Dear design office,

We run gait training for people after a stroke or a spinal injury. We need a wearable lower limb rehabilitation exoskeleton that moves the hips and knees of a patient who balances on crutches. We expect to take 50 a year.

Wearers are 1.60 to 1.90 m tall and weigh up to 100 kg. The heaviest leg is 10 kg of thigh plus 6 kg of shank and foot, and must be liftable straight and level for a few seconds. Patients sit at 90° of hip and knee, stand up with help from their crutches, and walk. Walking takes 25° of hip extension, a straight knee, 15° of ankle movement each way and 100°/s at hip and knee. Toes must not drag. One forefoot, 140 mm ahead of the ankle, may take 1,000 N. Heel supports and the emergency stop get knocks of 300 N.

Patients wear their own shoes and sit against a backrest, so keep within 110 mm behind the back. At its widest setting it may be 700 mm wide, cables included. Please aim for 19 kg with the battery. Our other mobile equipment runs on 25.2 V nominal, so stay with that. Reckon on 75 W average draw and 3.5 hours between charges.

If the supply fails, a standing patient must not drop suddenly. A therapist must be able to reach the emergency stop while the patient is seated. The machine will be assessed to IEC 60601-1 and IEC 80601-2-78.

One therapist should refit it to the next patient in 15 minutes with simple hand tools. Padding against the body must come off for washing.

We can pay about €20,000 per machine in parts and assembly, and no more than €10,000 for tooling in total. Processes and suppliers are your choice.

Kind regards,
Head of Rehabilitation Equipment

**Design reasoning**

## What the heaviest leg asks

At 1.90 m the thigh is about 0.245 × 1,900 = 466 mm. I let it set from 390 to 490, and the shank from 450 to 560. At 490, with the leg's weight taken at the cuffs, holding it level asks 9.81 × (10 × 0.274 + 6 × 0.63) = 64 Nm of the hip. The machine's own leg adds roughly 35, so about 100 Nm for seconds.

Standing up is harder. With the trunk straight over the hips and the thigh level, one knee sees (100 − 32) / 2 × 9.81 × 0.466 = 155 Nm from the trunk alone. The wearer must lean forward and push on the crutches.

Other cases:
- Forefoot: 1,000 N × 0.14 m = 140 Nm at the ankle.
- Sideways: 90 Nm at a drive, about 100 N at the foot.

## Where four drives fit beside two legs

| Choice | Taken | Alternative | Why it loses |
|---|---|---|---|
| Motor position | Beside the reducer, by belt | On the joint's axis | The input cap ends 44 mm out; a 28 mm motor on it makes 72 before encoder and cover, against 64 at the cover's top now |
| Knee drive | Hangs in the shank | Stands in the thigh | Each drive reaches 306 mm from its axis; two in line need 612, and the shortest thigh is 390 |
| Ankle | Sprung | Driven | Motor, reducer and bearing alone add 750 g to each foot |
| Reduction | 1.5:1 belt and 100:1 strain wave | Strain wave alone | 1.2 × 100 × 0.7 = 84 Nm, short of 100 |
| Covers | Sintered | Moulded | Four hands at 50 each a year would need four moulds, beyond the tooling money |

One drive then serves hips and knees. Only its stop plate, its cover and a sleeve for the foot sensors' cable differ.

## Torque through the drive

The motor gives 0.45 Nm at 3,000 rpm and 1.2 Nm at its peak. Through 150:1 at 70% that is 47 Nm rated, 126 Nm peak and 120°/s. The reducer's repeated peak is 110 Nm, so the drivers stay below that from step to step.

The flexspline bolts through the stop plate to the output flange, which turns in a 60 × 76 × 8 crossed roller bearing. This one bearing takes the leg's side moment. The 14 mm drive plate carries the moment on to the length guide. Above the guide its weakest section is the driver's bay, with a 9 mm floor, 4 mm rims and a shallow well under the board: 90,000 Nmm / 600 mm³ = 150 MPa. 7075-T6 yields at about 500.

Strain gauges sit in two blind slots in the plate's neck and read joint torque. The cover is screwed on below them only, so it does not bridge the reading. A magnet on a rod through the hollow input shaft gives the joint's absolute angle.

A lug on the stop plate limits each joint just outside the controlled range. It meets a steel ring held in seven urethane buffers, so an overrun is cushioned.

## Holding the wearer and setting the size

At peak torque the shin cuff takes 126 / 0.14 = 900 N, and the thigh cuff 126 / 0.184 = 685 N with the thigh at 400. The hip hanger is a 28 × 12 bar. Torque gives 126,000 / 1,568 = 80 MPa and the side moment 90,000 / 672 = 134 MPa. 6061 would leave little margin at its joggle, so hangers, sliders and struts are 7075.

Bars slide in guides with holes 10 mm apart. The pelvis arms slide in the crossbeam and set the clear width from 318 to 408. A hex key does all of it.

## A foot that lifts its own toes

The ankle turns on a 12 mm pin, 32 mm above the floor. A 17.5 N/mm spring pushes a plunger against an arc on the strut's tail. With the foot level that is 298 N × 11 mm = 3.3 Nm. Foot, shoe and foot plate need about 3 kg × 9.81 × 0.06 m = 1.8 Nm.

The spring has 22 coils of 2.4 mm wire. With 11 it would be twice as stiff, and its stress would swing by about 650 MPa from stop to stop, which I estimate just over its fatigue limit. With 22 it swings by about 330. The coils need a cap that reaches 68 mm ahead of the ankle bracket, beside the shoe. Even with the toes right up the spring is pressed in by 13.5 mm, so the preload screw can turn back 14 and take the load off before the cap is unscrewed.

Two flat lands on the strut are the ankle's stops. The front one takes 140 / 0.0265 = 5.3 kN on 7 × 12 mm, or 63 MPa. Just above it the strut is 24 × 12 mm. The 140 Nm fore and aft, and 70 Nm sideways because the foot's middle lies 70 mm inboard, put about 122 MPa each on it.

## Materials and processes at 50 a year

| Pieces | Material | Process and what it asks |
|---|---|---|
| Drive plates, guides, sliders, struts, hangers, crossbeam, shin brackets | 7075-T6 | Milled; rounded pocket corners |
| Flanges, housings, stop plates | 7075-T6 | Turned, then milled; bearing seats cut together |
| Side arms, foot plates | 7075-T6 | Laser-cut; arms rolled, foot plates pocketed |
| Cuff piers, clamp blocks | 6061-T6 | Milled |
| Motor mounts, heel cups, side tabs | 5052-H32 | Laser-cut and bent; bends on straight stretches |
| Back plate and hoops | 5052-H32 | Laser-cut, hoops bent, welded, coated |
| Ankle pins, stop rings | 42CrMo4 | Turned; cut and milled |
| Covers, rear lid | PA12 | Sintered, painted; bosses and nut traps cost no tool |
| Plungers | Acetal | Turned |
| Pads, straps | Foam, webbing | Cut flat |

Motors, reducers, bearings, belts, connectors and the battery are bought.

## Power, cables and letting go

The 7S5P pack holds 25.2 V × 14.25 Ah = 359 Wh and lies low in the rear box. Each leg has its own contactor and 20 A fuse. One plug-in cable runs from box to thigh and one from thigh to shank. Each carries supply, CAN and an enable line. Thighs set above 400 take a longer knee cable.

The stop button is on the box's right wall, where a backrest does not cover it. One contact drops both contactors and the other removes the enable line. Without enable or supply, a relay shorts each motor's windings, which slows the wearer's fall.

## Building and servicing it

1. Build the drives on the bench, with both input bearings already pressed on the shaft.
2. Join crossbeam, arms, posts and hangers.
3. Hang the hip drives, thigh sliders and knee drives.
4. Add the feet, complete with struts.
5. Close the covers, equip the box, and fit cuffs and pads.

The ankle spring comes out behind two screws, once its preload screw is turned back 14 mm. A thigh cover lifts off with its own wiring once its plugs are pulled.

## Check against the brief

| Target | Verdict |
|---|---|
| 50 a year | Met: no piece needs a mould |
| 1.60 to 1.90 m | Met: thigh 390 to 490, where 392 to 466 is needed; shank 450 to 560, which suits a knee height of 0.285 × stature on shoe soles of about 11 to 35 mm |
| Heaviest leg held level | Met for seconds: about 100 of 126 Nm |
| Sitting and walking angles | Met: hip −30 to 105°, knee −5 to 105°, ankle ±20° |
| 100°/s | Met: 120°/s |
| Standing up with crutches | Open: with the trunk upright each knee lacks 155 − 126 = 29 Nm for the trunk alone, and more for the thighs and the machine. The share that lean and crutches can take must be worked out, then tested with the heaviest wearers |
| Toes clear | To be tested: 3.3 Nm against about 1.8 |
| 1,000 N on the forefoot | To be tested; lands and foot plate stay below 100 MPa before notches, the pin sees about 210 and the strut about 240. Every step may load the strut, so fatigue at its 6 mm corners must be calculated before release |
| 300 N knocks | To be tested |
| 110 mm behind the back | Met: 107 mm from the pad's front to the status lamp |
| 700 mm wide | Met: about 630 over the hip cables |
| 19 kg | **Missed: about 22 kg, estimated**. I know no cheap way to save 3 kg, so I ask the buyer: may it stay, as the machine stands on its own foot plates? |
| 25.2 V | Met |
| 3.5 h at 75 W | Met while the pack is fresh: about 4.3 h. Charging stops at 4.1 V a cell, about 90% full: 0.9 × 359 / 75 = 4.3 h with a fresh pack run right down. Once it holds less than 3.5 × 75 / 0.9 = 292 Wh, 81% of new, it must be replaced. A 7S4P pack of the same cells would be 16 mm flatter, but holds 287 Wh and gives 3.4 h |
| No sudden drop | To be tested: there is no holding brake, so a collapse is slowed, not stopped. Its speed must first be worked out from the motor's winding resistance; if that is too fast, the drives need a brake |
| Emergency stop in reach | Met: on the right wall, its head 22 mm ahead of the lid's rearmost face and so clear of the backrest |
| IEC 60601-1, IEC 80601-2-78 | To be tested |
| Refit in 15 minutes | To be tested; shin reach needs the shell off, and pelvis width the back pad |
| Washable padding | Met for body pads; the instep pad over the shoe is bonded |
| Patients' own shoes | To be tried: the heel cup is 91 mm wide inside, and the side tabs stand 100 mm apart |
| €20,000, €10,000 tooling | Not costed, and quotes are needed before release; served by one drive for four joints, sintered covers and laser-cut sheet |

One more weak spot stays open. A calf wider than 118 mm needs the shin shell's inner position and a pelvis width of at least 390. I ask the buyer whether narrower wearers have such calves; if so, the shin cuff must become slimmer. The ankle spring's fatigue life must still be checked before release. It is easy to change, but if it breaks first, the toes drop and the wearer can trip.

design.py (build123d, millimetres) builds the pieces and their assembly, and ends with product, the parts list, where each made piece names the folder of its shop programs. Its other words: bodies: what moves as one, the first standing still; joins: how the copies of a body hold; joints: a tree, each at 0 in the pose drawn; stops: copies that meet at the end of a range; couples: gears, screws, belts and cables; followers: pushed along until they touch; springs: their two ends; order: each copy with the way it comes from, and how far; show: about six seconds of the product at work; bends: pressed aside as the other moves; carries: the load of its use; yearly: how many are made in a year; spec: the ratings, loads, sizes and flows of such a product; drives: what moves each axis; tools: tool points with their payload; balances: it walks, flies, swims or balances; harnesses: wires and cables with their ends, holds and runs, cut to length. Part 1 of 4:

FILE: design.py
"""Lower limb rehabilitation exoskeleton: driven hips and knees, sprung ankles, a pelvis frame with its battery box."""

from collections import defaultdict
from functools import cache
from math import acos, asin, copysign, cos, degrees, pi, radians, sin, sqrt, tan

from build123d import *


# ---------------------------------------------------------------- skeleton and pose
THIGH, SHANK, ANKLE_Z = 400, 500, 32
PELVIS_LEAN, THIGH_LEAN, SHANK_LEAN = -10, 7, -14  # positive: the upper end leans back
HIP_RANGE, KNEE_RANGE, ANKLE_RANGE = (-30, 105), (-5, 105), (-20, 20)  # from upright, flexion positive
HIP_FACE, KNEE_FACE = 176, 152  # middle plane to the inner faces of the output discs

# ---------------------------------------------------------------- stock, threads and fits
THIN_SHEET, SHEET, THICK_SHEET, PLATE, THICK_PLATE = 2.28, 3.04, 4.76, 6.35, 9.53
WEBBING, HOOK_PILE, PANEL_T, PADDING = 1.5, 0.5, 1, 8
PITCH = {2.5: 0.45, 3: 0.5, 4: 0.7, 5: 0.8, 6: 1}
CLEARANCE = {2.5: 2.7, 3: 3.4, 4: 4.5, 5: 5.5, 6: 6.6}
COUNTERBORE = {4: 8, 5: 9.5, 6: 11}
WIDE_WASHER = (5.3, 15, 2)  # DIN 7349 M5
SINK_RATIO = 2.24  # ISO 10642 head over thread
LEAD_IN, PILOT_PLAY, SLIDE_PLAY = 0.5, 0.03, 0.1
BEARING_PRESS, PIN_PRESS, BUSH_PRESS, RUBBER_PRESS = 0.01, 0.03, 0.04, 0.3

# ---------------------------------------------------------------- drive module: origin on the joint axis and the plate's inner face, Y up the link, Z outward
HEAD_R, BODY_W, BODY_END, NECK_R = 50, 76, -268, 60
PLATE_T, RIM, DECK_Z, WELL_Z, POCKET_TOP, POCKET_R = 14, 3, 8, 2, -154, 5
BAY_RIM, BAY_Z, BAY_TOP = 4, 9, -62  # between neck and guide the plate alone carries the leg's side moment, so the driver's bay has a thicker rim and floor
RING_PCD, RING_SCREWS = 87, 8
NECK_SCREWS, COVER_SCREWS = ([(x, y) for y in rows for x in (-30.5, 30.5)] for rows in ((-56,), (-172, -272)))
BOARD_WELL, BOARD_WELL_AT, BOARD_WELL_Z, MOTOR_WELL_D = (28, 18), (8, -75), 7, 66  # the board's well clears the coils on its underside
HEAT_PAD, HEAT_PAD_Y, HEAT_PAD_T = (40, 12), -131, 1

SEAL_BORE, SEAL_D, SEAL_W = 68, 78, 5
ROLLER_BORE, ROLLER_D, ROLLER_W, ROLLER_Z = 60, 76, 8, 8  # crossed roller bearing RA6008
ROLLER_SHAFT_SHOULDER, ROLLER_HOUSING_SHOULDER = 64, 71
RING_SHIM_T, RING_SHIM_PLAY = 0.3, 0.4  # each ring's shim is ground 0.02 thicker than the gap measured over it, so that the ring is clamped
ROLLER_TOP = ROLLER_Z + ROLLER_W + RING_SHIM_T
BALL_BORE, BALL_D, BALL_W, BALL_INNER_D, BALL_SHOULDER = 12, 24, 6, 15.8, 20  # bearing 6901
LOWER_BALL_D, LOWER_BALL_W, LOWER_BALL_INNER_D, LOWER_BALL_PASSAGE = 21, 5, 14.9, 21.4  # bearing 6801, which passes the stop plate on its shaft

FLANGE_Z, FLANGE_TOP, PILOT_D, PILOT_H, PILOT_SEAT = -6, 14.3, 40, 2.5, 3
OUTPUT_PCD, OUTPUT_SCREWS, OUTPUT_SINK = 56, 6, 7
DOWEL_D, DOWEL_L = 5, 12
CLOCK_PIN_D, CLOCK_PIN_L, CLOCK_PIN_SEAT, STOP_PIN_R = 4, 8, 5, 24  # with these pins the hard stops go together one way only
WAVE_WASHER_BORE, WAVE_WASHER_T, SHIM_T = 17, 0.5, 0.2

REDUCER_RATIO, REDUCER_Z, REDUCER_H = 100, 22, 17  # strain wave set CSD-25
SPLINE_D, SPLINE_W, SPLINE_PCD, SPLINE_SCREWS = 85, 10, 75, 12
CUP_D, CUP_WALL, CUP_ROOM = 63, 0.5, 66
BOSS_D, BOSS_T, BOSS_BORE, BOSS_PCD, BOSS_SCREWS = 40, 3, 24, 32, 9
SPLINE_TOP = REDUCER_Z + REDUCER_H
SPLINE_Z = SPLINE_TOP - SPLINE_W
GENERATOR_Z, GENERATOR_TOP = 26, 36
HOUSING_D, SPIGOT_H = 95, 2
STOP_Z, STOP_HUB_D, STOP_BORE, STOP_GAP, STOP_CORNER, LUG_CORNER = 18, 42, 46, 0.5, 2, 1
HIP_STOPS, KNEE_STOPS = (-32, 112), (-5.5, 107)  # where the lug meets the stop ring, just outside the controller's range
# The stop ring's dogs lie in urethane buffers of 3100 Nm/rad: an overrun at full speed ends within 3.1 degrees, at 165 Nm. After 4 degrees the dogs meet the housing
DOG_W, DOG_TIP_R, DOG_WAY, STOP_RING_PLAY = 4, 44.5, 12, 0.15
CUSHION_R, CUSHION_ROOM, CUSHION_W, CUSHION_T, CUSHION_ARC = 41.8, 8.4, 7.4, 6.35, 20  # degrees between the middles of a pocket's round ends
CAP_D, CAP_T, CAP_BOSS_D, CAP_TOP = 90, 3, 58, 44

SHAFT_COLLAR_D, SHAFT_BORE, SHAFT_TOP, SHAFT_MOUTH, SHAFT_MOUTH_Z = 14.5, 5, 57.5, 9, 51.5
KEY_W, KEY_L, KEY_DEPTH, HUB_KEYWAY = 4, 8, 2.5, 1.8  # DIN 6885 A
CIRCLIP_GROOVE_D, CIRCLIP_GROOVE_W, CIRCLIP_T = 11.5, 1.1, 1  # DIN 471 for 12
BELT_PITCH, BELT_W, BELT_BACK, PITCH_LINE = 3, 9, 1.2, 0.38  # HTD 540-3M-9
MOTOR_TEETH, INPUT_TEETH = 24, 36
PULLEY_Z, PULLEY_TOP, PULLEY_FLANGE = 44.5, 55, 0.5
KEY_HEIGHTS = ((GENERATOR_Z + GENERATOR_TOP) / 2, (GENERATOR_TOP + BALL_W + SHAFT_MOUTH_Z) / 2)

MOTOR_Y, MOTOR_D, MOTOR_L, MOTOR_FACE, STATOR_T = -225, 64, 28, 33, 7
MOTOR_SHAFT_D, MOTOR_FLAT, MOTOR_PILOT_D, MOTOR_PCD = 10, 0.5, 22, 40
MOTOR_LEAD = (28, 22)  # where the leads leave the stator, on either side
MOTOR_HUB_D, MOTOR_HUB_Z, MOTOR_GRUB_Z = 19, 37, 40.5
MOTOR_NM, MOTOR_PEAK_NM, MOTOR_RPM, EFFICIENCY = 0.45, 1.2, 3000, 0.7
VOLTS, MOTOR_AMPS, LEG_FUSE, PACK_FUSE = 25.2, 7, 20, 40
LEG_AMPS = 2 * MOTOR_AMPS
MOUNT_W, MOUNT_SPAN, MOUNT_L, BELT_TRAVEL = 47, 76, 134, 4
MOUNT_SCREWS = [(x, y) for y in (-58, 58) for x in (-11, 11)]

ROD_D, ROD_Z, MAGNET_D, MAGNET_T = 4, -2, 6, 2.5  # shaft, keys, circlip, rod and holder are non-magnetic
ROD_PILOT_L, ROD_LEAD_IN = 7, 0.1  # the slender rod slides into its seat on a pilot, and is pressed only for the rest of the way
HOLDER_D, HOLDER_GRIP, GLUE_PLAY = 8, 3, 0.1
ROD_TOP = SHAFT_TOP - MAGNET_T
ENCODER_POST_X, ENCODER_POST_H, ENCODER_T = 24.5, 15, 1
ENCODER_BOARD, ENCODER_TAIL = (57, 16), (14, 34)
DRIVER_BOARD, DRIVER_Y, DRIVER_Z, BOARD_T, BOARD_HOLE = (66, 92), -110, 12, 1.6, 3.2
DRIVER_SCREWS = [(x, y) for y in (41, -30) for x in (-28.5, 28.5)]
# The plate's neck is solid, and carries the leg's side moment. The joint's torque stretches one of its edges and shortens the other; a blind slot inside each edge holds a gauge
GAUGE_SLOT_W, GAUGE_SLOT_X, GAUGE_SLOT_ENDS, GAUGE_Z = 7, 31, (-47.5, -41.5), 9  # at this height the shear and the twist of the wearer's forces nearly cancel in the reading
GAUGE_Y = sum(GAUGE_SLOT_ENDS) / 2
GAUGE, GAUGE_TERMINAL = (7, 5.6, 0.2), (3, 4, 1.6)  # a half bridge on each slot's outer wall: 140 microstrain along the link at the rated torque, 380 at the peak
TIE_MOUNT, FOOT_TIE, GROMMET = (10, 10, 3.8), (-27, 50), (2.3, 5)
FOOT_LEAD_Y, FOOT_LEAD_HOLE, LINER_BORE, LINER_L = -167, 8, 6, 15

COVER_TOP, COVER_WALL, COVER_BEVEL, COVER_BLEND = 64, 2, 15, 6
COVER_SLANT = 30  # a cover stands on this slant, corner to corner, in the sintering chamber
COVER_BOSS_D, COVER_BOSS_TOP = 8, 22
INSERT_D, INSERT_L = 4, 6
VENT, VENT_Y, VENT_Z, VENT_PITCH, VENTS = (20, 2.5), -180, 32, 10, 7
KEYPAD, KEYPAD_Y, KEYPAD_Z, KEYPAD_RECESS, KEYPAD_SLOT = (44, 17), -80, 30, 0.5, (9, 6)
JOINT_CAP_D, JOINT_CAP_RISE, JOINT_CAP_HOLE, JOINT_CAP_SEAT = 52, 6, 42, 0.8
SNAP_DEPTH, SNAP_T, SNAP_BARB, SNAP_NOSE, SNAP_GAP = 6, 1.3, 0.7, 1.6, 24
CAP_PEG_D, CAP_PEG_L, CAP_PEG_PLAY, CAP_PEG_AT = 2.5, 2, 0.5, (0, 24)  # keeps the cap from turning
TIE_BRIDGE, TIE_TUNNEL, OUTLET_TIES, OUTLET_TIE_Z = (6.5, 4, 3), (3.5, 1.6), (-195, -250), 41
SOCKET_D, SOCKET_AF, SOCKET_FLANGE, SOCKET_TAIL, SOCKET_NOSE = 12, 14, 2.5, 6.5, 7  # M12 x 1 screw lock
SOCKET_BOSS_D, SOCKET_BOSS_H, SOCKET_WALL, PLUG_L, LEG_CABLE_D = 20, 4, 3, 24, 7.5
HIP_INLET_Z, THIGH_OUTLET_Z, THIGH_OUTLET_ANGLE, KNEE_INLET_Y, KNEE_INLET_Z = 46, 44, 42, -77, 27  # when the knee is bent, its cable passes outside the shank's cover at every thigh length

# ---------------------------------------------------------------- links: origin on the joint axis and the inner face, Y up, Z outward
LINK_T, DISC_D, BAR_W, BAR_END, BAR_CORNER, BAR_SINK = 12, 78, 42, 12, 6, 5.5
MODULE_OFFSET = LINK_T - FLANGE_Z  # inner face of a disc to the inner face of its drive plate
GUIDE_W, GUIDE_T, GUIDE_LIP, GUIDE_TOP, GUIDE_END, GUIDE_CHANNEL = 48, 12, 3, -120, -300, (18, 6)
GUIDE_SCREWS = [(0, y) for y in (-146, -182, -270, -290)]
INDEX_X, INDEX_PITCH, INDEX_LAST, INDEX_HOLES = 14, 10, -294, 15
BAR_PITCH, THIGH_ROWS, SHANK_ROWS, SPARE_ROWS = 20, 3, 4, 3  # rows of screws at every setting
LONGEST_THIGH, LONGEST_SHANK = 490, 560  # the thigh sets from 390 and the shank from 450: wearers of 1.59 to 1.93 m
SHORT_THIGH, SHORT_KNEE_CABLE, LONG_KNEE_CABLE = 400, 295, 410  # each leg comes with two plug-in knee cables
KNEE_CABLE = SHORT_KNEE_CABLE if THIGH <= SHORT_THIGH else LONG_KNEE_CABLE
SLIDER_RAMP, SLIDER_END, SLIDER_POCKET = (56, 88), 260, (14, 60, 7)
SLIDER_POCKET_Y = 134  # the pocket ends below the holes for cuff and guide, where the bar is solid
SLIDER_GROOVE, SLIDER_GROOVE_DEPTH, SLIDER_SPOT_Y, STRUT_SPOT_Y, SPOT = (84, 112), 1.5, 90, 180, (6, 5)  # a blind hole in the groove of slider and strut
SLIDER_JOGGLE = HIP_FACE + MODULE_OFFSET - GUIDE_T - LINK_T - KNEE_FACE
STRUT_TAPER_Y, EYE_R = 160, 11
CAM_AT, CAM_R, CAM_END, TAIL_CORNER = (3.5, -11), 16, 35, 2.5  # the front of the strut's tail is an arc, which ends so many degrees below its centre
FRONT_LAND, BACK_LAND, LAND_H, LAND_ROOT, LAND_CORNER = (-23, -30), (13, 18.5), 4, 18, 2  # the strut's two stops, measured along the ankle bracket's deck
LEAD_HOLE_Y, LEAD_HOLE_D, LEAD_GROOVE = 104, 8, (3.5, 3)
LEAD_TIE_Y = 56  # the sole's lead is tied to the strut's inner face here, so that its loop at the ankle stays below the ladder strap's tail
# The sole's lead turns over in a pocket at the strut's top, and hangs from there in the guide's channel as a U that rolls with the length setting
LEAD_POCKET, LEAD_HOOK_Y, LEAD_TAPE_Y, LEAD_PLUG_Y, LEAD_LOOP = (284, 325), 318, -216, -192, 122
HANGER_W, HANGER_TOP, HANGER_NECK_Y, HANGER_RAMP, HANGER_JOGGLE = 28, 178, 62, (70, 80), 8
HANGER_OUTER_RAMP, HANGER_BLEND = (60, 70), 10  # behind the hip cover the outer ramp starts lower, so the joggle is nowhere thinner than the bar

# ---------------------------------------------------------------- cuffs: X to the rear, Y inward from the seat, Z along the limb
PIER, PIER_X, PIER_PITCH, PIER_SINK, PIER_THREAD, CUFF_TILT = (12.5, 48, 24.5), 31.5, 36, 6.5, 14, 14  # the piers' holes set the cuff along the shank, or tilted either way
THIGH_CUFF_Y, SHIN_CUFF_Y, CUFF_H, SHELL_H = 216, -140, 150, 112  # above and below the knee
THIGH_SHELL_T, CUFF_SCREW_PITCH, THIGH_MIDDLE = THICK_SHEET, 72, 100
WING_R, WING_END, LIP_ANGLE, LIP_R, LIP_END = 75, 20, 30, 40, 18  # the thigh's shell is a wing behind it and a short lip beside it, and open to the front
LOOP_W, LOOP_LEAD, LOOP_LIP_R, LOOP_FRONT_R, LOOP_BACK_R = 152, 8, 34, 80, 44
THIGH_STRAP_W, LONG_LAP, SHORT_LAP = 75, 75, 10  # the laps end so many degrees round the loop's front; the long one lets it out to 650
STRAP_SLOT, STRAP_SLOT_R, STRAP_PLAY, STRAP_BAR = 5, 1.5, 0.6, 10
SHIN_FRONT, SHIN_MIDDLE, SHIN_FLAT, SHIN_R, SHIN_WRAP, SHIN_END = -54, 78, 24, 32, 62, 18
SHIN_PAD_LEAD, SHIN_PAD_DROP, THIGH_PAD_DROP = 10, 12, BAR_PITCH
BAND_W, BAND_OFFSET, CALF_STRAP_W = 35, 36.5, 75
CALF_BACK, CALF_R, CALF_FLARE = 90, 55, 10  # closed on a calf 118 wide; its two laps let it out to 460 round
CALF_PAD, CALF_PAD_T = (96, 76), 6
SHIN_BOSS, SHIN_BOSS_ARM, SHIN_BOSS_PITCH, SHIN_BOSS_SINK = (38, 16), (38, 12), 26, 2
SIDE_STEP = 14  # with the boss's other two holes the shell stands so much further in, for a calf 146 wide
BRACKET_T, BRACKET_H, BRACKET_HEEL_H, BRACKET_TIP_H, BRACKET_TIP_END, BRACKET_SINK = 9.5, 50, 26, 18, 8, (10, 4)
BRACKET_HEEL, BRACKET_KNEE, BRACKET_ANGLE, BRACKET_R = 60, -45, 63, 10
BRACKET_TAPER, BRACKET_WINDOW, BRACKET_WINDOW_H, BRACKET_WINDOW_R = (22, 72), (18, 66), 30, 5  # from and to, inward from the seat
REACH, REACH_RECESS = (-3, 17), (13, 5.5)  # the cuff sets so far to the rear and to the front; the screws' heads lie under the bracket's face
LOCK_WASHERS = {5: (5.4, 9, 1.8), 6: (6.5, 10.8, 1.8)}  # DIN 25201 wedge-lock pairs

# ---------------------------------------------------------------- foot: origin under the ankle axis in the middle of the sole; the left foot's outer side is -Y
FOOT_Y, FOOT_HALF, TOE_X, HEEL_X, HEEL_R = 82, 53, -205, 55, 36
SOLE_T, FOOT_PLATE_T, INSOLE_T, EAR_BLEND = 3, THICK_PLATE, 3, 10
FOOT_TOP = SOLE_T + FOOT_PLATE_T
FOOT_POCKET_DEPTH, FOOT_POCKET_R = 6.5, 7  # under toe, inner side and heel; the way from the forefoot to the ear stays solid
FOOT_POCKETS = [(-177, -17.5, 34, 29), (-177, 10.5, 34, 15), (-125, -31, 58, 32), (-28, -30, 48, 34), (37.5, -20.5, 21, 17)]  # middle, along the foot and outward, and size
STRUT_Y = KNEE_FACE + MODULE_OFFSET - GUIDE_T - LINK_T / 2  # middle plane to the middle of the strut
ANKLE_W, FORK_GAP, ANKLE_NOSE, ANKLE_BACK, ANKLE_DECK = 27, 14.3, -52, 19, -1
CHEEK_FRONT, CHEEK_TOP = -22, 12
ANKLE_FLOOR = FOOT_TOP - ANKLE_Z
TAIL_POCKET, TAIL_WINDOW, TAIL_POCKET_R = (-17.5, BACK_LAND[0]), (-13, 7), 2.5  # from front to back, in the bracket and in the foot plate
ANKLE_SCREWS = [(x, z) for x in (-34, 15) for z in (-9.5, 9.5)]
PIN_D, PIN_L, PIN_HEAD, BUSH_D, BUSH_L, BUSH_FLANGE = 12, ANKLE_W + SLIDE_PLAY, (15, 1.5), 14, 6, (20, 1)
BUFFER_D, BUFFER_AT, BUFFER_SQUEEZE = 6, (-18.5, ANKLE_DECK), 1.5
SPRING_Y, SPRING_BORE, SPRING_D, SPRING_WIRE, SPRING_COILS, SPRING_FREE = -12, 12.5, 12, 2.4, 22, 88.5  # 17.5 N/mm: 3.3 Nm with the foot level, 4.2 at the lower stop
SPRING_CAP_D, SPRING_CAP_L, SPRING_CAP_FLANGE, SPRING_CAP_ROOM, SPRING_CAP_SCREWS = 15, 67.5, 3, 62.5, [(-10.5, 0), (10.5, 0)]
PLUNGER_D, PLUNGER_L, PLUNGER_FACE, PRELOAD, SEAT_T = 12.35, 15, 8, 14, 1.52  # its flat face is greased, and bears on the cam along a line
PLUNGER_X = Vector(CAM_AT).rotate(Axis.Z, -SHANK_LEAN).X - CAM_R
SPRING_SEAT = ANKLE_NOSE - SPRING_CAP_ROOM + PRELOAD + SEAT_T
SPRING_FITTED = PLUNGER_X - PLUNGER_L - SPRING_SEAT
SENSOR_D, SENSOR_T, SENSOR_TAIL, SENSOR_SEAT, SENSOR_X, LEAD_CHANNEL, LEAD_EXIT = 20, 0.5, (8, 4, 2), 2.5, (-140, 12), 5, (-43, 46)
PUCK_D, PUCK_T, PUCK_HOLE = 14, 6, 16  # the pucks stand 1 proud of the insole, so the shoe treads on the sensors first
TAB_X, TAB_L, TAB_H, TAB_FOOT, TAB_SCREW_PITCH, TAB_SCREW_IN = -74, 46, 29, 24, 26, 17
PIVOT_PITCH, PIVOT_H, INSTEP_LEAN = 16, 15, 23
INSTEP_H, INSTEP_R, INSTEP_W, INSTEP_T, INSTEP_PAD_W, INSTEP_PAD_T = 88, 40, 20, 2, 46, 6
LADDER, BUCKLE_AT, BUCKLE_BASE = (18, 125, 2), 36, 4.5
SLEEVE_D, SLEEVE_L, SLEEVE_HEAD = 5.3, 4.5, (10, 1.2)
HEEL_CUP_H, HEEL_CUP_HALF, HEEL_CUP_R, HEEL_CUP_BACK, HEEL_WING, HEEL_CUP_LIFT = 61, 48, 34, 52, 23, 6
HEEL_TAB, WING_TAB, WING_TAB_X = (22, 22), (16, 17), 5
HEEL_SCREWS = [(x, k * y) for x, y in ((37, 5.5), (WING_TAB_X, 37)) for k in (-1, 1)]

# ---------------------------------------------------------------- pelvis: origin on the hip axis in the middle plane, X to the rear, Z up
BAND_Z, BAND_H, ARM_FRONT, ARM_BACK, ARM_R, ARM_END = 144, 62, -53, 148, 80, 14  # the belt's slot lies ahead of the post at every depth setting
ARM_FACE = HIP_FACE + HANGER_JOGGLE - PLATE - THICK_PLATE
ARM_HOLE_PITCH, ARM_HOLES, ARM_ROW_PITCH = 15, 5, 40  # 15 of depth setting each way
ARM_BOLTS, ARM_BOLT_PITCH, WIDTH_SLOT = (24, 42), 36, (15, 78)  # 318 to 408 of clear width
WIDTH_STEP, KEY_HOLES, KEY_HOLE, NUT_BAR = 9, 8, 5.5, (30, 12.7, 6.35)  # the width is set from the wearer's side, through holes behind the back pad
BELT_SLOT, BELT_BAR, LOWER_BELT_W, UPPER_BELT_W, UPPER_BELT_Z, BELT_TAIL = 8, 7, 50, 63, 252, 220  # the two tails let a belt out by 300
LOWER_PAD, LOWER_PAD_Z, UPPER_PAD, UPPER_PAD_Z, PAD_CORNER = (300, 86), 139, (316, 128), 244, 22
BLOCK_FRONT, BLOCK_BACK, BLOCK_BOTTOM, BLOCK_TOP, BLOCK_T, BLOCK_R, BLOCK_BLEND = -22, 40, 108, 184, 32, 6, 4
BLOCK_POCKET = (52, 26, 28)
BLOCK_BOTTOM_SCREW, BLOCK_BOTTOM_THREAD = (26, 22), 12
POST_FRONT, POST_BACK, POST_TOP, POST_SHOULDER, POST_SLOT, POST_BAR = -8, 26, 294, 212, 5, 6

# ---------------------------------------------------------------- rear box: origin on the back plate's rear face at the hip axis' height, X to the right, Y up, Z to the rear
BOX_X, HOOP_H, HOOP_R, HOOP_GAP = 146, 27, 4, 2
BOX_CORNERS = [(70, -30), (88, 22), (93, 236), (82, 298)]
LID_SIDE, LID_CROWN, LID_INSET, LID_WALL = 45, 14, 30, 2.5
LID_POST_D, LID_POST_BORE, SCREW_SEAT, PRINTED_HOLE, LID_RIB, LID_RIB_PITCH = 11, 7, 5.5, 3.6, (3, 12), 46
BOX_VENT, BOX_VENT_PITCH, LOWER_VENTS, UPPER_VENTS = (13, 2.4), 5.5, (43, 6), (248, 3)  # height and count
BEAM_L, BEAM_LIP, BEAM_WEB, BEAM_EAR, BEAM_EAR_TOP, BEAM_SOCKET_Z = 172, 11, 9, (6, 22), 48, 36
BEAM_SEAT = ARM_BACK + THICK_PLATE - BOX_X
BEAM_BACK, LIP_MIDDLE = BEAM_SEAT + BEAM_WEB, (BAND_H + BEAM_LIP) / 2
# The crossbeam's four legs run along inside the hoops, so that the trunk's load goes from the hoops into the beam and not through the bare plate
BEAM_LEG_W, BEAM_LEG_ENDS = 13, (-80, 55)
BEAM_LEG_X = (BEAM_L - BEAM_LEG_W) / 2
BEAM_SCREWS = [(k * BEAM_LEG_X, y) for k in (-1, 1) for y in (*BEAM_LEG_ENDS, -LIP_MIDDLE, LIP_MIDDLE)] + [(0, -LIP_MIDDLE), (0, LIP_MIDDLE)]
LID_SCREWS, CAGE_SCREWS = ([(k * x, y) for x, y in half for k in (-1, 1)] for half in (((40, -18), (62, 286)), ((76, 30),)))
LID_LEG_Y, CAGE_LEG_Y = 46, -58  # lid and cage have two more screws each, in the beam's legs
WAIST_HALF, BACK_PAD_T = 75, 15
SWITCH_Y, SWITCH_HOLE, JACK_HOLE = 216, (19.2, 12.9), 8.2
PACK, PACK_Y, PACK_PAD_T, PACK_LEAD_X, PACK_LEAD_Z = (137, 95, 68), 50, 5, 20, 38  # 7S5P of 18650 cells, in four nested layers
PACK_Z = 0.7 * PACK_PAD_T  # the pad is squeezed by 30%
CAGE_WALL, CAGE_PLAY, CAGE_EAR_D = 2, 0.5, 10
POWER_BOARD, POWER_X, CONTROL_BOARD, CONTROL_X, BOARDS_Y, STANDOFF_L, STANDOFF_D, BOARD_MARGIN = (84, 84), -20, (46, 84), 48, 236, 10, 4.2, 4.5
FUSE_PEG_D, FUSE_PEG_AT = 2.4, (0, -13.1)  # locates the pack fuse's holder
SWITCH_DEPTH, JACK_DEPTH, BUTTON_DEPTH, LAMP_DEPTH = 17, 13, 20, 12
STOP_BUTTON_D, STOP_BUTTON_HOLE, MUSHROOM_D = 16, 16.2, 29  # IEC 60947-5-1 panel hole
STOP_BUTTON_Y, STOP_RIB, STOP_RIB_PITCH = 220, (3, 16), 28  # on the lid's right wall: a hand reaches it there, and a backrest doesn't
LAMP_HOLE, LAMP_Y = 8.4, 185


# ================================================================ features
UP = (Align.CENTER, Align.CENTER, Align.MIN)
DOWN = (Align.CENTER, Align.CENTER, Align.MAX)


def polar(r, angle):
    return Vector(r * cos(radians(angle)), r * sin(radians(angle)))


def circle_of(pcd, count, start=90):
    return [tuple(polar(pcd / 2, start + 360 * k / count))[:2] for k in range(count)]


def top(z, points=((0, 0),)):
    """Places on a face that looks up."""
    return [Location((x, y, z)) for x, y in points]


def under(z, points=((0, 0),)):
    """Places on a face that looks down."""
    return [Location((x, y, z), (180, 0, 0)) for x, y in points]


def facing(origin, way, across=None):
    return Location(Plane(origin, x_dir=across, z_dir=way))


def disc(d, z0, z1, points=((0, 0),), mode=Mode.ADD):
    with Locations(*top(z0, points)):
        Cylinder(d / 2, z1 - z0, align=UP, mode=mode)


def drill(places, d, depth):
    with Locations(*places):
        Cylinder(d / 2, depth, align=DOWN, mode=Mode.SUBTRACT)


def tap_blind(places, d, depth):
    drill(places, d - PITCH[d], depth + 2 * PITCH[d])
    drill(places, d, depth)


def counterbore(places, d, sink, depth):
    drill(places, CLEARANCE[d], depth)
    drill(places, COUNTERBORE[d], sink)


def sink(places, d, wide):
    with Locations(*places):
        Cone(d / 2, wide / 2, (wide - d) / 2, align=DOWN, mode=Mode.SUBTRACT)


def countersink(places, d, depth):
    drill(places, CLEARANCE[d], depth)
    sink(places, CLEARANCE[d], SINK_RATIO * d)


def corner(sketch, x, y):
    return sketch.vertices().sort_by_distance((x, y, 0))[0]


def rounded(points, plane=Plane.XY):
    """A closed outline through corners (x, y) or (x, y, radius)."""
    with BuildSketch(plane) as outline:
        with BuildLine():
            Polyline([p[:2] for p in points], close=True)
        make_face()
        for x, y, r in (p for p in points if len(p) > 2):
            fillet(corner(outline, x, y), r)
    return outline.sketch


def turned(points):
    """The half section of a turned piece through corners (diameter, z) or (diameter, z, chamfer)."""
    with BuildSketch(Plane.XZ) as section:
        with BuildLine():
            Polyline([(p[0] / 2, p[1]) for p in points], close=True)
        make_face()
        for d, z, c in (p for p in points if len(p) > 2):
            chamfer(corner(section, d / 2, z), c)
    return section.sketch


def stations(start, heading, t, moves):
    """Points and headings along the middle of a bent strip. A move is a flat's length, or a bend (angle to the left, inside radius)."""
    at, out = Vector(start), []
    for move in moves:
        if isinstance(move, tuple):
            angle, r = move[0], copysign(move[1] + t / 2, move[0])
            centre = at + polar(r, heading + 90)
            out.append([(centre + polar(r, heading + k * angle / 2 - 90), heading + k * angle / 2) for k in range(3)])
        else:
            out.append([(at, heading), (at + polar(move, heading), heading)])
        at, heading = out[-1][-1]
    return out


def strip(start, heading, t, moves, plane=Plane.XY):
    """The edge view of a bent strip."""
    path = stations(start, heading, t, moves)
    with BuildSketch(plane) as edge:
        with BuildLine():
            for stretch in path:
                for side in (-90, 90):
                    (Line if len(stretch) == 2 else ThreePointArc)(*[p + polar(t / 2, h + side) for p, h in stretch])
            for p, h in (path[0][0], path[-1][-1]):
                Line(p + polar(t / 2, h - 90), p + polar(t / 2, h + 90))
        make_face()
    return edge.sketch


def other_hand(moves):
    return [(-m[0], m[1]) if isinstance(m, tuple) else m for m in moves]


def two_way_strip(middle, heading, t, ahead, behind=None):
    """A strip that runs both ways from a point in its first flat, and its two ends. The half behind is mirrored, and like the one ahead unless it is given."""
    behind = behind or ahead
    ends = [stations(middle, heading + turn, t, moves)[-1][-1] for turn, moves in ((180, other_hand(behind)), (0, ahead))]
    return strip(ends[0][0], ends[0][1] + 180, t, [*behind[:0:-1], behind[0] + ahead[0], *ahead[1:]]), [p for p, _ in ends]


def round_ends(part, ends, height, r):
    fillet([min(part.edges(), key=lambda e: (e.center() - p - Vector(0, 0, z)).length) for p in ends for z in (-height / 2, height / 2)], r)


def hexagon(af, plane=Plane.XY):
    with BuildSketch(plane) as flats:
        RegularPolygon(af / 2, 6, major_radius=False)
    return flats.sketch


# ================================================================ drive module
RING_HOLES = circle_of(RING_PCD, RING_SCREWS)
OUTPUT_HOLES = circle_of(OUTPUT_PCD, OUTPUT_SCREWS)
DOWEL_HOLES = circle_of(OUTPUT_PCD, 3, 0)[:2]  # a third of a turn apart, so the link fits its flange one way only
STOP_PIN_HOLE, HOUSING_PIN_HOLE = circle_of(2 * STOP_PIN_R, 1, 180 / OUTPUT_SCREWS - 90), circle_of(RING_PCD, 1, 180 / RING_SCREWS - 90)
SPLINE_HOLES = circle_of(SPLINE_PCD, SPLINE_SCREWS, 15)
BOSS_HOLES = circle_of(BOSS_PCD, BOSS_SCREWS)
MOTOR_HOLES = circle_of(MOTOR_PCD, 3)
ENCODER_HOLES = [(-ENCODER_POST_X, 0), (ENCODER_POST_X, 0)]
MOUNT_HOLES = [(x, MOTOR_Y + y) for x, y in MOUNT_SCREWS]
DRIVER_HOLES = [(x, DRIVER_Y + y) for x, y in DRIVER_SCREWS]
PIER_PLACES = [(k * PIER_X, SHIN_CUFF_Y) for k in (-1, 1)]
PIER_HOLES, CUFF_HOLES = ([(0, -y), (0, y)] for y in (PIER_PITCH / 2, PIER_X * tan(radians(CUFF_TILT))))
COVER_NEST = Rot(0, 0, 45) * Rot(COVER_SLANT, 0, 0) * Location(Plane.YZ)
GAUGE_PLACES = [facing((k * (GAUGE_SLOT_X + GAUGE_SLOT_W / 2), GAUGE_Y, GAUGE_Z), (-k, 0, 0), (0, 0, 1)) for k in (-1, 1)]
COVER_FEET = ((PLATE_T, NECK_SCREWS), (DECK_Z, COVER_SCREWS))
DOG_ANGLES = [(n + 0.5) * 360 / RING_SCREWS - 90 for n in range(1, RING_SCREWS)]  # between the ring screws; none at the clocking pin, so the ring goes in one way only


def module_outline(z, inset=0):
    r, half = HEAD_R - inset, BODY_W / 2 - inset
    neck = -sqrt(r * r - half * half)
    with BuildSketch(Plane.XY.offset(z)) as outline:
        with BuildLine():
            ThreePointArc((half, neck), (0, r), (-half, neck))
            Line((-half, neck), (-half, BODY_END))
            ThreePointArc((-half, BODY_END), (0, BODY_END - half), (half, BODY_END))
            Line((half, BODY_END), (half, neck))
        make_face()
        fillet([corner(outline, x, neck) for x in (-half, half)], NECK_R + inset)
    return outline.sketch


def make_drive_plate():
    half, bay = BODY_W / 2 - RIM, BODY_W / 2 - BAY_RIM
    with BuildPart() as plate:
        extrude(module_outline(0), PLATE_T)
        with BuildSketch(Plane.XY.offset(DECK_Z)):
            add(rounded([(half, BODY_END), (half, POCKET_TOP, POCKET_R), (-half, POCKET_TOP, POCKET_R), (-half, BODY_END)]))
            with Locations((0, BODY_END)):
                Circle(half)
        extrude(amount=PLATE_T, mode=Mode.SUBTRACT)
        with BuildSketch(Plane.XY.offset(BAY_Z)):
            add(rounded([(bay, BODY_END), (bay, BAY_TOP, POCKET_R), (-bay, BAY_TOP, POCKET_R), (-bay, BODY_END)]))
        extrude(amount=PLATE_T, mode=Mode.SUBTRACT)
        with BuildSketch(Plane.XY.offset(BOARD_WELL_Z)):
            with Locations(BOARD_WELL_AT):
                RectangleRounded(*BOARD_WELL, POCKET_R)
        extrude(amount=BAY_Z - BOARD_WELL_Z, mode=Mode.SUBTRACT)
        drill(top(DECK_Z, [(0, MOTOR_Y)]), MOTOR_WELL_D, DECK_Z - WELL_Z)
        with BuildSketch(Plane.XY.offset(BAY_Z)):  # the land that cools the driver's transistors
            with Locations((0, HEAT_PAD_Y)):
                RectangleRounded(*HEAT_PAD, 2)
        extrude(amount=DRIVER_Z - HEAT_PAD_T - BAY_Z)
        with BuildSketch(Plane.XY.offset(WELL_Z)):
            for x in (-GAUGE_SLOT_X, GAUGE_SLOT_X):
                SlotCenterPoint((x, GAUGE_Y), (x, GAUGE_SLOT_ENDS[1]), GAUGE_SLOT_W)
        extrude(amount=PLATE_T, mode=Mode.SUBTRACT)
        drill(top(PLATE_T), ROLLER_HOUSING_SHOULDER, PLATE_T)
        for face, d, depth in ((top(PLATE_T), ROLLER_D, PLATE_T - ROLLER_Z), (under(0), SEAL_D, SEAL_W)):
            drill(face, d, depth)
            sink(face, d, d + 2 * LEAD_IN)
        drill(under(0, RING_HOLES), CLEARANCE[4], PLATE_T)
        drill(top(PLATE_T, HOUSING_PIN_HOLE), CLOCK_PIN_D - PIN_PRESS, CLOCK_PIN_SEAT)
        countersink(under(0, NECK_SCREWS + COVER_SCREWS), 3, PLATE_T)
        drill(top(BAY_Z, DRIVER_HOLES), 3, BAY_Z)
        drill(top(BAY_Z, MOUNT_HOLES + [(x, y + v) for x, y in PIER_PLACES for _, v in PIER_HOLES]), 4, BAY_Z)
        drill(top(BAY_Z, GUIDE_SCREWS), 5, BAY_Z)
        drill(top(DECK_Z, [(0, FOOT_LEAD_Y)]), FOOT_LEAD_HOLE, DECK_Z)
    return plate.part


def output_flange_section():
    seat = FLANGE_TOP - LOWER_BALL_W - WAVE_WASHER_T
    pilot = PILOT_D - PILOT_PLAY
    return turned([(0, FLANGE_Z - PILOT_H), (pilot, FLANGE_Z - PILOT_H, LEAD_IN), (pilot, FLANGE_Z), (SEAL_BORE, FLANGE_Z, LEAD_IN), (SEAL_BORE, ROLLER_Z - 1, 1),
                   (ROLLER_SHAFT_SHOULDER, ROLLER_Z - 1), (ROLLER_SHAFT_SHOULDER, ROLLER_Z), (ROLLER_BORE, ROLLER_Z), (ROLLER_BORE, FLANGE_TOP, LEAD_IN),
                   (LOWER_BALL_D, FLANGE_TOP, LEAD_IN), (LOWER_BALL_D, seat), (0, seat)])


def make_output_flange():
    with BuildPart() as flange:
        revolve(output_flange_section(), Axis.Z)
        drill(top(FLANGE_TOP), ROD_D - PIN_PRESS, FLANGE_TOP - ROD_Z)
        sink(top(FLANGE_TOP - LOWER_BALL_W - WAVE_WASHER_T), ROD_D - PIN_PRESS, ROD_D + 2 * LEAD_IN)
        drill(top(FLANGE_TOP, STOP_PIN_HOLE), CLOCK_PIN_D - PIN_PRESS, CLOCK_PIN_SEAT)
        tap_blind(top(FLANGE_TOP, BOSS_HOLES), 4, 10.5)
        tap_blind(under(FLANGE_Z, OUTPUT_HOLES), 6, 10.5)
        drill(under(FLANGE_Z, DOWEL_HOLES), DOWEL_D - PIN_PRESS, DOWEL_L / 2 + 1)
    return flange.part


def stop_plate_section():
    spigot, pilot, foot, face = ROLLER_BORE - PILOT_PLAY, BOSS_BORE - PILOT_PLAY, FLANGE_TOP + SHIM_T, REDUCER_Z - SHIM_T
    return turned([(LOWER_BALL_PASSAGE, foot), (spigot, foot, 0.3), (spigot, ROLLER_TOP), (ROLLER_SHAFT_SHOULDER, ROLLER_TOP), (ROLLER_SHAFT_SHOULDER, face),
                   (pilot, face), (pilot, REDUCER_Z + SPIGOT_H, 0.3), (LOWER_BALL_PASSAGE, REDUCER_Z + SPIGOT_H, 0.3)])


def stop_plate(stops, flexion):
    """Clamps the roller bearing's inner ring and carries the flexspline; its lug swings in the stop ring's half window. flexion: the sense in which the housing then turns."""
    lug, half, r = 90 + flexion * sum(stops) / 2, (180 - stops[1] + stops[0]) / 2, ROLLER_SHAFT_SHOULDER / 2
    with BuildPart() as plate:
        revolve(stop_plate_section(), Axis.Z)
        with BuildSketch(mode=Mode.PRIVATE) as cam:
            Polygon((0, 0), *[tuple(polar(2 * r, lug + a))[:2] for a in (-half, half)], align=None)
            Circle(r - STOP_GAP, mode=Mode.INTERSECT)
            Circle(STOP_HUB_D / 2)
            for at, radius in ((r - STOP_GAP, LUG_CORNER), (STOP_HUB_D / 2, STOP_CORNER)):
                fillet([corner(cam, *tuple(polar(at, lug + a))[:2]) for a in (-half, half)], radius)
        with BuildSketch(Plane.XY.offset(STOP_Z)):
            Circle(r + 1)
            add(cam.sketch, mode=Mode.SUBTRACT)
        extrude(amount=REDUCER_Z - STOP_Z, mode=Mode.SUBTRACT)
        drill(top(REDUCER_Z, BOSS_HOLES), CLEARANCE[4], REDUCER_Z)
        drill(top(STOP_Z, STOP_PIN_HOLE), CLOCK_PIN_D + PILOT_PLAY, STOP_Z)
    return plate.part


def make_left_hip_stop_plate():
    return stop_plate(HIP_STOPS, -1)


def make_right_hip_stop_plate():
    return stop_plate(HIP_STOPS, 1)


def make_left_knee_stop_plate():
    return stop_plate(KNEE_STOPS, 1)


def make_right_knee_stop_plate():
    return stop_plate(KNEE_STOPS, -1)


def make_inner_ring_shim():
    return ring(ROLLER_BORE + RING_SHIM_PLAY, ROLLER_SHAFT_SHOULDER, RING_SHIM_T)


def make_outer_ring_shim():
    return ring(ROLLER_HOUSING_SHOULDER, ROLLER_D - RING_SHIM_PLAY, RING_SHIM_T)


def stop_ring_outline():
    hoop = ROLLER_HOUSING_SHOULDER / 2 - STOP_RING_PLAY
    with BuildSketch(Plane.XY.offset(REDUCER_Z - STOP_RING_PLAY)) as outline:
        Circle(hoop)
        for angle in DOG_ANGLES:
            Rectangle(DOG_TIP_R, DOG_W, rotation=angle, align=(Align.MIN, Align.CENTER))
        fillet([corner(outline, *tuple(polar(hoop, angle) + polar(DOG_W / 2, angle + side))[:2]) for angle in DOG_ANGLES for side in (-90, 90)], STOP_CORNER)
        Circle(STOP_BORE / 2, mode=Mode.SUBTRACT)
    return outline.sketch


def make_stop_ring():
    """Turns a little in the housing's bore. The ends of its half web are the joint's two stops."""
    window = ROLLER_SHAFT_SHOULDER / 2 + STOP_GAP
    with BuildPart() as stop:
        extrude(stop_ring_outline(), PLATE_T - REDUCER_Z + 2 * STOP_RING_PLAY)
        drill(under(PLATE_T), 2 * CUSHION_R - CUSHION_W + STOP_GAP, ROLLER_TOP + STOP_GAP - PLATE_T)
        drill(under(PLATE_T), 2 * window, STOP_Z + STOP_GAP - PLATE_T)
        with BuildSketch(Plane.XY.offset(STOP_Z)) as opening:
            Circle(window)
            split(bisect_by=Plane.ZX)
            fillet(opening.vertices(), STOP_CORNER)
        extrude(amount=REDUCER_Z - STOP_Z, mode=Mode.SUBTRACT)
    return stop.part


def cushion_outline(width, longer=0):
    """A buffer or its pocket, about the X axis."""
    arc = CUSHION_ARC + degrees(longer / CUSHION_R)
    with BuildSketch() as outline:
        with BuildLine(mode=Mode.PRIVATE) as middle:
            CenterArc((0, 0), CUSHION_R, -arc / 2, arc)
        SlotArc(middle.edge(), width)
    return outline.sketch


def make_stop_buffer():
    """Straddles a dog and reaches both ends of its pocket, which leaves it room to bulge."""
    with BuildPart() as buffer:
        with BuildSketch():
            add(cushion_outline(CUSHION_W, CUSHION_ROOM - CUSHION_W))
            Rectangle(DOG_TIP_R, DOG_W, align=(Align.MIN, Align.CENTER), mode=Mode.SUBTRACT)
        extrude(amount=CUSHION_T)
    return buffer.part


def reducer_housing_section():
    rim = SPLINE_Z + SPIGOT_H
    return turned([(ROLLER_D, PLATE_T, 0.3), (HOUSING_D, PLATE_T, 0.3), (HOUSING_D, rim, LEAD_IN), (SPLINE_D, rim, LEAD_IN), (SPLINE_D, SPLINE_Z), (CUP_ROOM, SPLINE_Z),
                   (CUP_ROOM, REDUCER_Z), (ROLLER_HOUSING_SHOULDER, REDUCER_Z), (ROLLER_HOUSING_SHOULDER, ROLLER_TOP), (ROLLER_D, ROLLER_TOP)])


def make_reducer_housing():
    with BuildPart() as housing:
        revolve(reducer_housing_section(), Axis.Z)
        with BuildSketch(Plane.XY.offset(PLATE_T)):
            for angle in DOG_ANGLES:
                add(cushion_outline(CUSHION_ROOM), rotation=angle)
                Rectangle(CUSHION_R, DOG_WAY, rotation=angle, align=(Align.MIN, Align.CENTER))
        extrude(amount=REDUCER_Z - PLATE_T, mode=Mode.SUBTRACT)
        tap_blind(under(PLATE_T, RING_HOLES), 4, 8)
        drill(under(PLATE_T, HOUSING_PIN_HOLE), CLOCK_PIN_D + PILOT_PLAY, CLOCK_PIN_L / 2)
        tap_blind(top(SPLINE_Z, SPLINE_HOLES), 3, SPLINE_Z - REDUCER_Z)  # those over a buffer's pocket open into it; the screws' threadlocker seals them
    return housing.part


def make_input_cap():
    lip, face = SPLINE_TOP - SPIGOT_H, SPLINE_TOP + CAP_T
    with BuildPart() as cap:
        revolve(turned([(BALL_D, GENERATOR_TOP, LEAD_IN), (BALL_D + 6, GENERATOR_TOP), (BALL_D + 6, SPLINE_TOP), (SPLINE_D, SPLINE_TOP), (SPLINE_D, lip, LEAD_IN), (CAP_D, lip), (CAP_D, face),
                        (CAP_BOSS_D, face), (CAP_BOSS_D, CAP_TOP), (BALL_SHOULDER, CAP_TOP), (BALL_SHOULDER, GENERATOR_TOP + BALL_W), (BALL_D, GENERATOR_TOP + BALL_W)]), Axis.Z)
        drill(top(face, SPLINE_HOLES), CLEARANCE[3], CAP_T)
        drill(top(CAP_TOP, ENCODER_HOLES), 2.5, CAP_TOP - SPLINE_TOP)
    return cap.part


def input_shaft_section(grinding_stock=0):
    foot, seat = FLANGE_TOP - LOWER_BALL_W, BALL_BORE + BEARING_PRESS + 2 * grinding_stock  # k5
    return turned([(SHAFT_BORE, foot), (seat, foot, LEAD_IN), (seat, FLANGE_TOP), (SHAFT_COLLAR_D, FLANGE_TOP), (SHAFT_COLLAR_D, GENERATOR_Z), (seat, GENERATOR_Z),
                   (seat, SHAFT_TOP, LEAD_IN), (SHAFT_MOUTH, SHAFT_TOP), (SHAFT_MOUTH, SHAFT_MOUTH_Z), (SHAFT_BORE, SHAFT_MOUTH_Z)])

def make_input_shaft():
    with BuildPart() as shaft:
        revolve(input_shaft_section(), Axis.Z)
        revolve(turned([(CIRCLIP_GROOVE_D, PULLEY_TOP), (BALL_D, PULLEY_TOP), (BALL_D, PULLEY_TOP + CIRCLIP_GROOVE_W), (CIRCLIP_GROOVE_D, PULLEY_TOP + CIRCLIP_GROOVE_W)]), Axis.Z, mode=Mode.SUBTRACT)
        with BuildSketch(Plane.YZ.offset(BALL_BORE / 2 - KEY_DEPTH)):
            with Locations(*[(0, z) for z in KEY_HEIGHTS]):
                SlotOverall(KEY_L, KEY_W, rotation=90)
        extrude(amount=KEY_W, mode=Mode.SUBTRACT)
    return shaft.part


def encoder_rod_section():
    pilot, step = ROD_D - PIN_PRESS - PILOT_PLAY, ROD_Z + ROD_PILOT_L
    return turned([(0, ROD_Z), (pilot, ROD_Z, 0.3), (pilot, step), (ROD_D, step + ROD_LEAD_IN), (ROD_D, ROD_TOP, 0.3), (0, ROD_TOP)])


def make_encoder_rod():
    with BuildPart() as rod:
        revolve(encoder_rod_section(), Axis.Z)
    return rod.part


def magnet_holder_section():
    bore, pocket = ROD_D + GLUE_PLAY, MAGNET_D + GLUE_PLAY
    return turned([(bore, -HOLDER_GRIP), (HOLDER_D, -HOLDER_GRIP, 0.3), (HOLDER_D, MAGNET_T, 0.3), (pocket, MAGNET_T), (pocket, 0), (bore, 0)])


def make_magnet_holder():
    """Centres the magnet on the rod's end, which is its origin."""
    with BuildPart() as holder:
        revolve(magnet_holder_section(), Axis.Z)
    return holder.part


def make_motor_mount():
    """Origin on the motor's axis. The slots in its feet tension the belt."""
    t = SHEET
    foot, leg = MOUNT_L / 2 - MOUNT_SPAN / 2 - 2 * t, MOTOR_FACE - DECK_Z - 3 * t
    with BuildPart() as mount:
        extrude(strip((-MOUNT_L / 2, DECK_Z + t / 2), 0, t, [foot, (90, t), leg, (-90, t), MOUNT_SPAN - 2 * t, (-90, t), leg, (90, t), foot], Plane.YZ), MOUNT_W / 2, both=True)
        ends = mount.edges().filter_by(Axis.Z).group_by(Axis.Y)
        fillet(ends[0] + ends[-1], 6)
        drill(top(MOTOR_FACE + t), MOTOR_PILOT_D + 0.4, t)
        drill(top(MOTOR_FACE + t, MOTOR_HOLES), CLEARANCE[4], t)
        with BuildSketch(Plane.XY.offset(DECK_Z)):
            with Locations(*MOUNT_SCREWS):
                SlotCenterToCenter(BELT_TRAVEL, CLEARANCE[4], rotation=90)
            SlotCenterPoint((0, MOUNT_L / 2), (0, FOOT_LEAD_Y - MOTOR_Y - BELT_TRAVEL / 2), FOOT_LEAD_HOLE + 1)  # the mount lifts off past the sole's lead
        extrude(amount=t, mode=Mode.SUBTRACT)
    return mount.part


def socket_places(limb, rear):
    """The outer faces of a cover's socket bosses. rear: the sign of X on the cover's rear edge."""
    if limb == "shank":
        return [facing((rear * (BODY_W / 2 + SOCKET_BOSS_H), KNEE_INLET_Y, KNEE_INLET_Z), (rear, 0, 0), (0, 1, 0))]
    way = polar(1, rear * THIGH_OUTLET_ANGLE - 90)
    return [facing((0, HEAD_R + SOCKET_BOSS_H, HIP_INLET_Z), (0, 1, 0), (1, 0, 0)),
            facing(Vector(0, BODY_END, THIGH_OUTLET_Z) + way * (BODY_W / 2 + SOCKET_BOSS_H), way, (-way.Y, way.X, 0))]


def tie_places(rear):
    """Inside a thigh cover: on the head's bevel for the inlet's wires, and on the rear wall for the outlet's. X runs along the wires."""
    bevel = facing((HEAD_R - COVER_BEVEL / 2, 0, COVER_TOP - COVER_BEVEL / 2), (-1, 0, -1), (0, -1, 0)) * Pos(0, 0, COVER_WALL)
    return [bevel, *(facing((rear * (BODY_W / 2 - COVER_WALL), y, OUTLET_TIE_Z), (-rear, 0, 0), (0, -1, 0)) for y in OUTLET_TIES)]


def keypad_place(rear):
    return facing((-rear * (BODY_W / 2 - KEYPAD_RECESS), KEYPAD_Y, KEYPAD_Z), (-rear, 0, 0), (0, 1, 0))


@cache
def cover_body(inset):
    with BuildPart() as body:
        extrude(module_outline(PLATE_T, inset), COVER_TOP - PLATE_T - inset)
        chamfer(body.edges().group_by(Axis.Z)[-1], COVER_BEVEL - inset * (2 - sqrt(2)))
        fillet([e for e in body.edges() if e.bounding_box().size.Z < 0.01 and e.center().Z > PLATE_T + 1], COVER_BLEND - inset)
    return body.part


def drive_cover(limb, rear):
    sockets, outside, room = socket_places(limb, rear), cover_body(0), cover_body(COVER_WALL)
    with BuildPart() as cover:
        add(outside)
        with Locations(*sockets):
            Cylinder(SOCKET_BOSS_D / 2, COVER_BEVEL, align=DOWN)
        add(room, mode=Mode.SUBTRACT)
        with BuildSketch(Plane.XY.offset(COVER_TOP - SNAP_DEPTH)):  # four ledges round the encoder board, for the cap's legs
            Circle(JOINT_CAP_HOLE / 2 + COVER_WALL)
            for angle in (0, 90):
                Rectangle(JOINT_CAP_D, ENCODER_BOARD[1] + 3, rotation=angle, mode=Mode.SUBTRACT)
        extrude(amount=SNAP_DEPTH - COVER_WALL)
        drill(sockets, SOCKET_D + 0.3, COVER_BEVEL)
        for place in sockets:  # traps for the sockets' nuts
            extrude(hexagon(SOCKET_AF + 0.4, Plane(place).offset(-SOCKET_WALL)), -COVER_BEVEL, mode=Mode.SUBTRACT)
        for z, points in COVER_FEET:  # four of the bosses drop into the plate's pocket and locate the cover; all six stand on the link's side of the gauges
            disc(COVER_BOSS_D, z, COVER_BOSS_TOP, points)
            with Locations(*top(PLATE_T, [(x + copysign(COVER_BOSS_D / 2, x), y) for x, y in points])):
                Box(5, 4, COVER_BOSS_TOP - PLATE_T, align=UP)
            drill(under(z, points), INSERT_D, COVER_BOSS_TOP - z)
        if limb == "thigh":  # bridges for cable ties
            with Locations(*[place * Pos(0, 0, -COVER_WALL / 2) for place in tie_places(rear)]):
                Box(*TIE_BRIDGE[:2], TIE_BRIDGE[2] + COVER_WALL / 2, align=UP)
            with Locations(*tie_places(rear)):
                Box(TIE_TUNNEL[0], TIE_BRIDGE[1], TIE_TUNNEL[1], align=UP, mode=Mode.SUBTRACT)
        with BuildSketch(Plane.YZ):
            with Locations((VENT_Y, VENT_Z)), GridLocations(VENT_PITCH, 0, VENTS, 1):
                SlotOverall(*VENT, rotation=90)
        extrude(amount=BODY_W, both=True, mode=Mode.SUBTRACT)
        with BuildSketch(Plane(keypad_place(rear))):
            RectangleRounded(KEYPAD[0] + 1, KEYPAD[1] + 1, 3.5)
        extrude(amount=COVER_WALL, mode=Mode.SUBTRACT)
        with BuildSketch(Plane(keypad_place(rear))):
            RectangleRounded(*KEYPAD_SLOT, 1)
        extrude(amount=-COVER_WALL, mode=Mode.SUBTRACT)
    with BuildPart() as nested:
        add(COVER_NEST * cover.part)
        for d, depth in ((JOINT_CAP_HOLE, SNAP_DEPTH + 1), (JOINT_CAP_D + 2, JOINT_CAP_SEAT)):
            drill([COVER_NEST * Pos(0, 0, COVER_TOP)], d, depth)
        drill([COVER_NEST * Pos(*CAP_PEG_AT, COVER_TOP)], CAP_PEG_D + CAP_PEG_PLAY, 2 * COVER_WALL)
    return nested.part


def make_left_thigh_cover():
    return drive_cover("thigh", 1)


def make_right_thigh_cover():
    return drive_cover("thigh", -1)


def make_left_shank_cover():
    return drive_cover("shank", 1)


def make_right_shank_cover():
    return drive_cover("shank", -1)


def make_joint_cap():
    """A domed shell whose four legs snap under the cover's ledges. Origin on its seat."""
    r, skirt, wall, grip = JOINT_CAP_D / 2, JOINT_CAP_HOLE / 2 - 0.2, 1.5, SNAP_DEPTH - JOINT_CAP_SEAT + 0.2
    sphere = (r * r + JOINT_CAP_RISE ** 2) / (2 * JOINT_CAP_RISE)
    with BuildPart() as cap:
        with BuildSketch(Plane.XZ):
            with BuildLine():
                Polyline((0, wall + JOINT_CAP_RISE), (0, -grip - SNAP_NOSE), (skirt - 0.1, -grip - SNAP_NOSE), (skirt + SNAP_BARB, -grip - 0.3), (skirt + SNAP_BARB, -grip),
                         (skirt, -grip), (skirt, 0), (r, 0), (r, wall))
                RadiusArc((0, wall + JOINT_CAP_RISE), (r, wall), sphere)
            make_face()
        revolve(axis=Axis.Z)
        with BuildSketch(Plane.XZ):
            with Locations((0, wall + JOINT_CAP_RISE - sphere)):
                Circle(sphere - wall)
            Rectangle(skirt - SNAP_T, 4 * JOINT_CAP_RISE, align=(Align.MIN, Align.CENTER), mode=Mode.INTERSECT)
        revolve(axis=Axis.Z, mode=Mode.SUBTRACT)
        with PolarLocations(skirt, 4):
            Box(r, SNAP_GAP, grip + SNAP_NOSE, align=DOWN, mode=Mode.SUBTRACT)
        disc(CAP_PEG_D, -CAP_PEG_L, 0, [CAP_PEG_AT])
    return cap.part


def make_length_guide():
    """In the module's frame, on the plate's inner face."""
    middle, length = (GUIDE_TOP + GUIDE_END) / 2, GUIDE_TOP - GUIDE_END
    with BuildPart() as guide:
        with Locations((0, middle, 0)):
            Box(GUIDE_W, length, GUIDE_T + GUIDE_LIP, align=DOWN)
        with Locations((0, middle, -GUIDE_T)):
            Box(BAR_W, length, GUIDE_LIP, align=DOWN, mode=Mode.SUBTRACT)
            Box(GUIDE_CHANNEL[0], length, GUIDE_CHANNEL[1], align=UP, mode=Mode.SUBTRACT)
        countersink(under(GUIDE_CHANNEL[1] - GUIDE_T, GUIDE_SCREWS), 5, GUIDE_T)
        drill(top(0, [(k * INDEX_X, INDEX_LAST + n * INDEX_PITCH) for k in (-1, 1) for n in range(INDEX_HOLES)]), 5, GUIDE_T)
        drill(top(0, [(0, FOOT_LEAD_Y)]), FOOT_LEAD_HOLE, GUIDE_T)
    return guide.part


def board(size, holes):
    with BuildPart() as laminate:
        with BuildSketch():
            RectangleRounded(*size, 2)
        extrude(amount=BOARD_T)
        drill(top(BOARD_T, holes), BOARD_HOLE, BOARD_T)
    return laminate.part


def board_corners(size):
    return [(j * (size[0] / 2 - BOARD_MARGIN), k * (size[1] / 2 - BOARD_MARGIN)) for j in (-1, 1) for k in (-1, 1)]


def make_driver_board():
    return board(DRIVER_BOARD, DRIVER_SCREWS)


def make_power_board():
    with BuildPart() as laminate:
        add(board(POWER_BOARD, board_corners(POWER_BOARD)))
        drill(top(BOARD_T, [FUSE_PEG_AT]), FUSE_PEG_D, BOARD_T)
    return laminate.part


def make_control_board():
    return board(CONTROL_BOARD, board_corners(CONTROL_BOARD))


def make_encoder_board():
    """Fitted with its parts toward the shaft, so that the tail points down the link."""
    with BuildPart() as laminate:
        with BuildSketch() as outline:
            Rectangle(*ENCODER_BOARD)
            Rectangle(*ENCODER_TAIL, align=(Align.CENTER, Align.MIN))
            fillet(outline.vertices(), 2)
        extrude(amount=ENCODER_T)
        drill(top(ENCODER_T, ENCODER_HOLES), CLEARANCE[2.5], ENCODER_T)
    return laminate.part


# ================================================================ links
HANGER_HOLES = [(0, BAND_Z + k * ARM_ROW_PITCH / 2) for k in (-1, 1)]
BLOCK_HOLES = [(2 * ARM_HOLE_PITCH, y) for _, y in HANGER_HOLES]
SLIDER_HOLES, STRUT_HOLES = ([(k * INDEX_X, longest + INDEX_LAST + n * BAR_PITCH) for n in rows for k in (-1, 1)]
                             for longest, rows in ((LONGEST_THIGH, range(THIGH_ROWS)), (LONGEST_SHANK, range(-SPARE_ROWS, SHANK_ROWS))))
THIGH_CUFF_HOLES = [(j * INDEX_X, THIGH_CUFF_Y + k * CUFF_SCREW_PITCH / 2) for j in (-1, 1) for k in (-1, 1)]
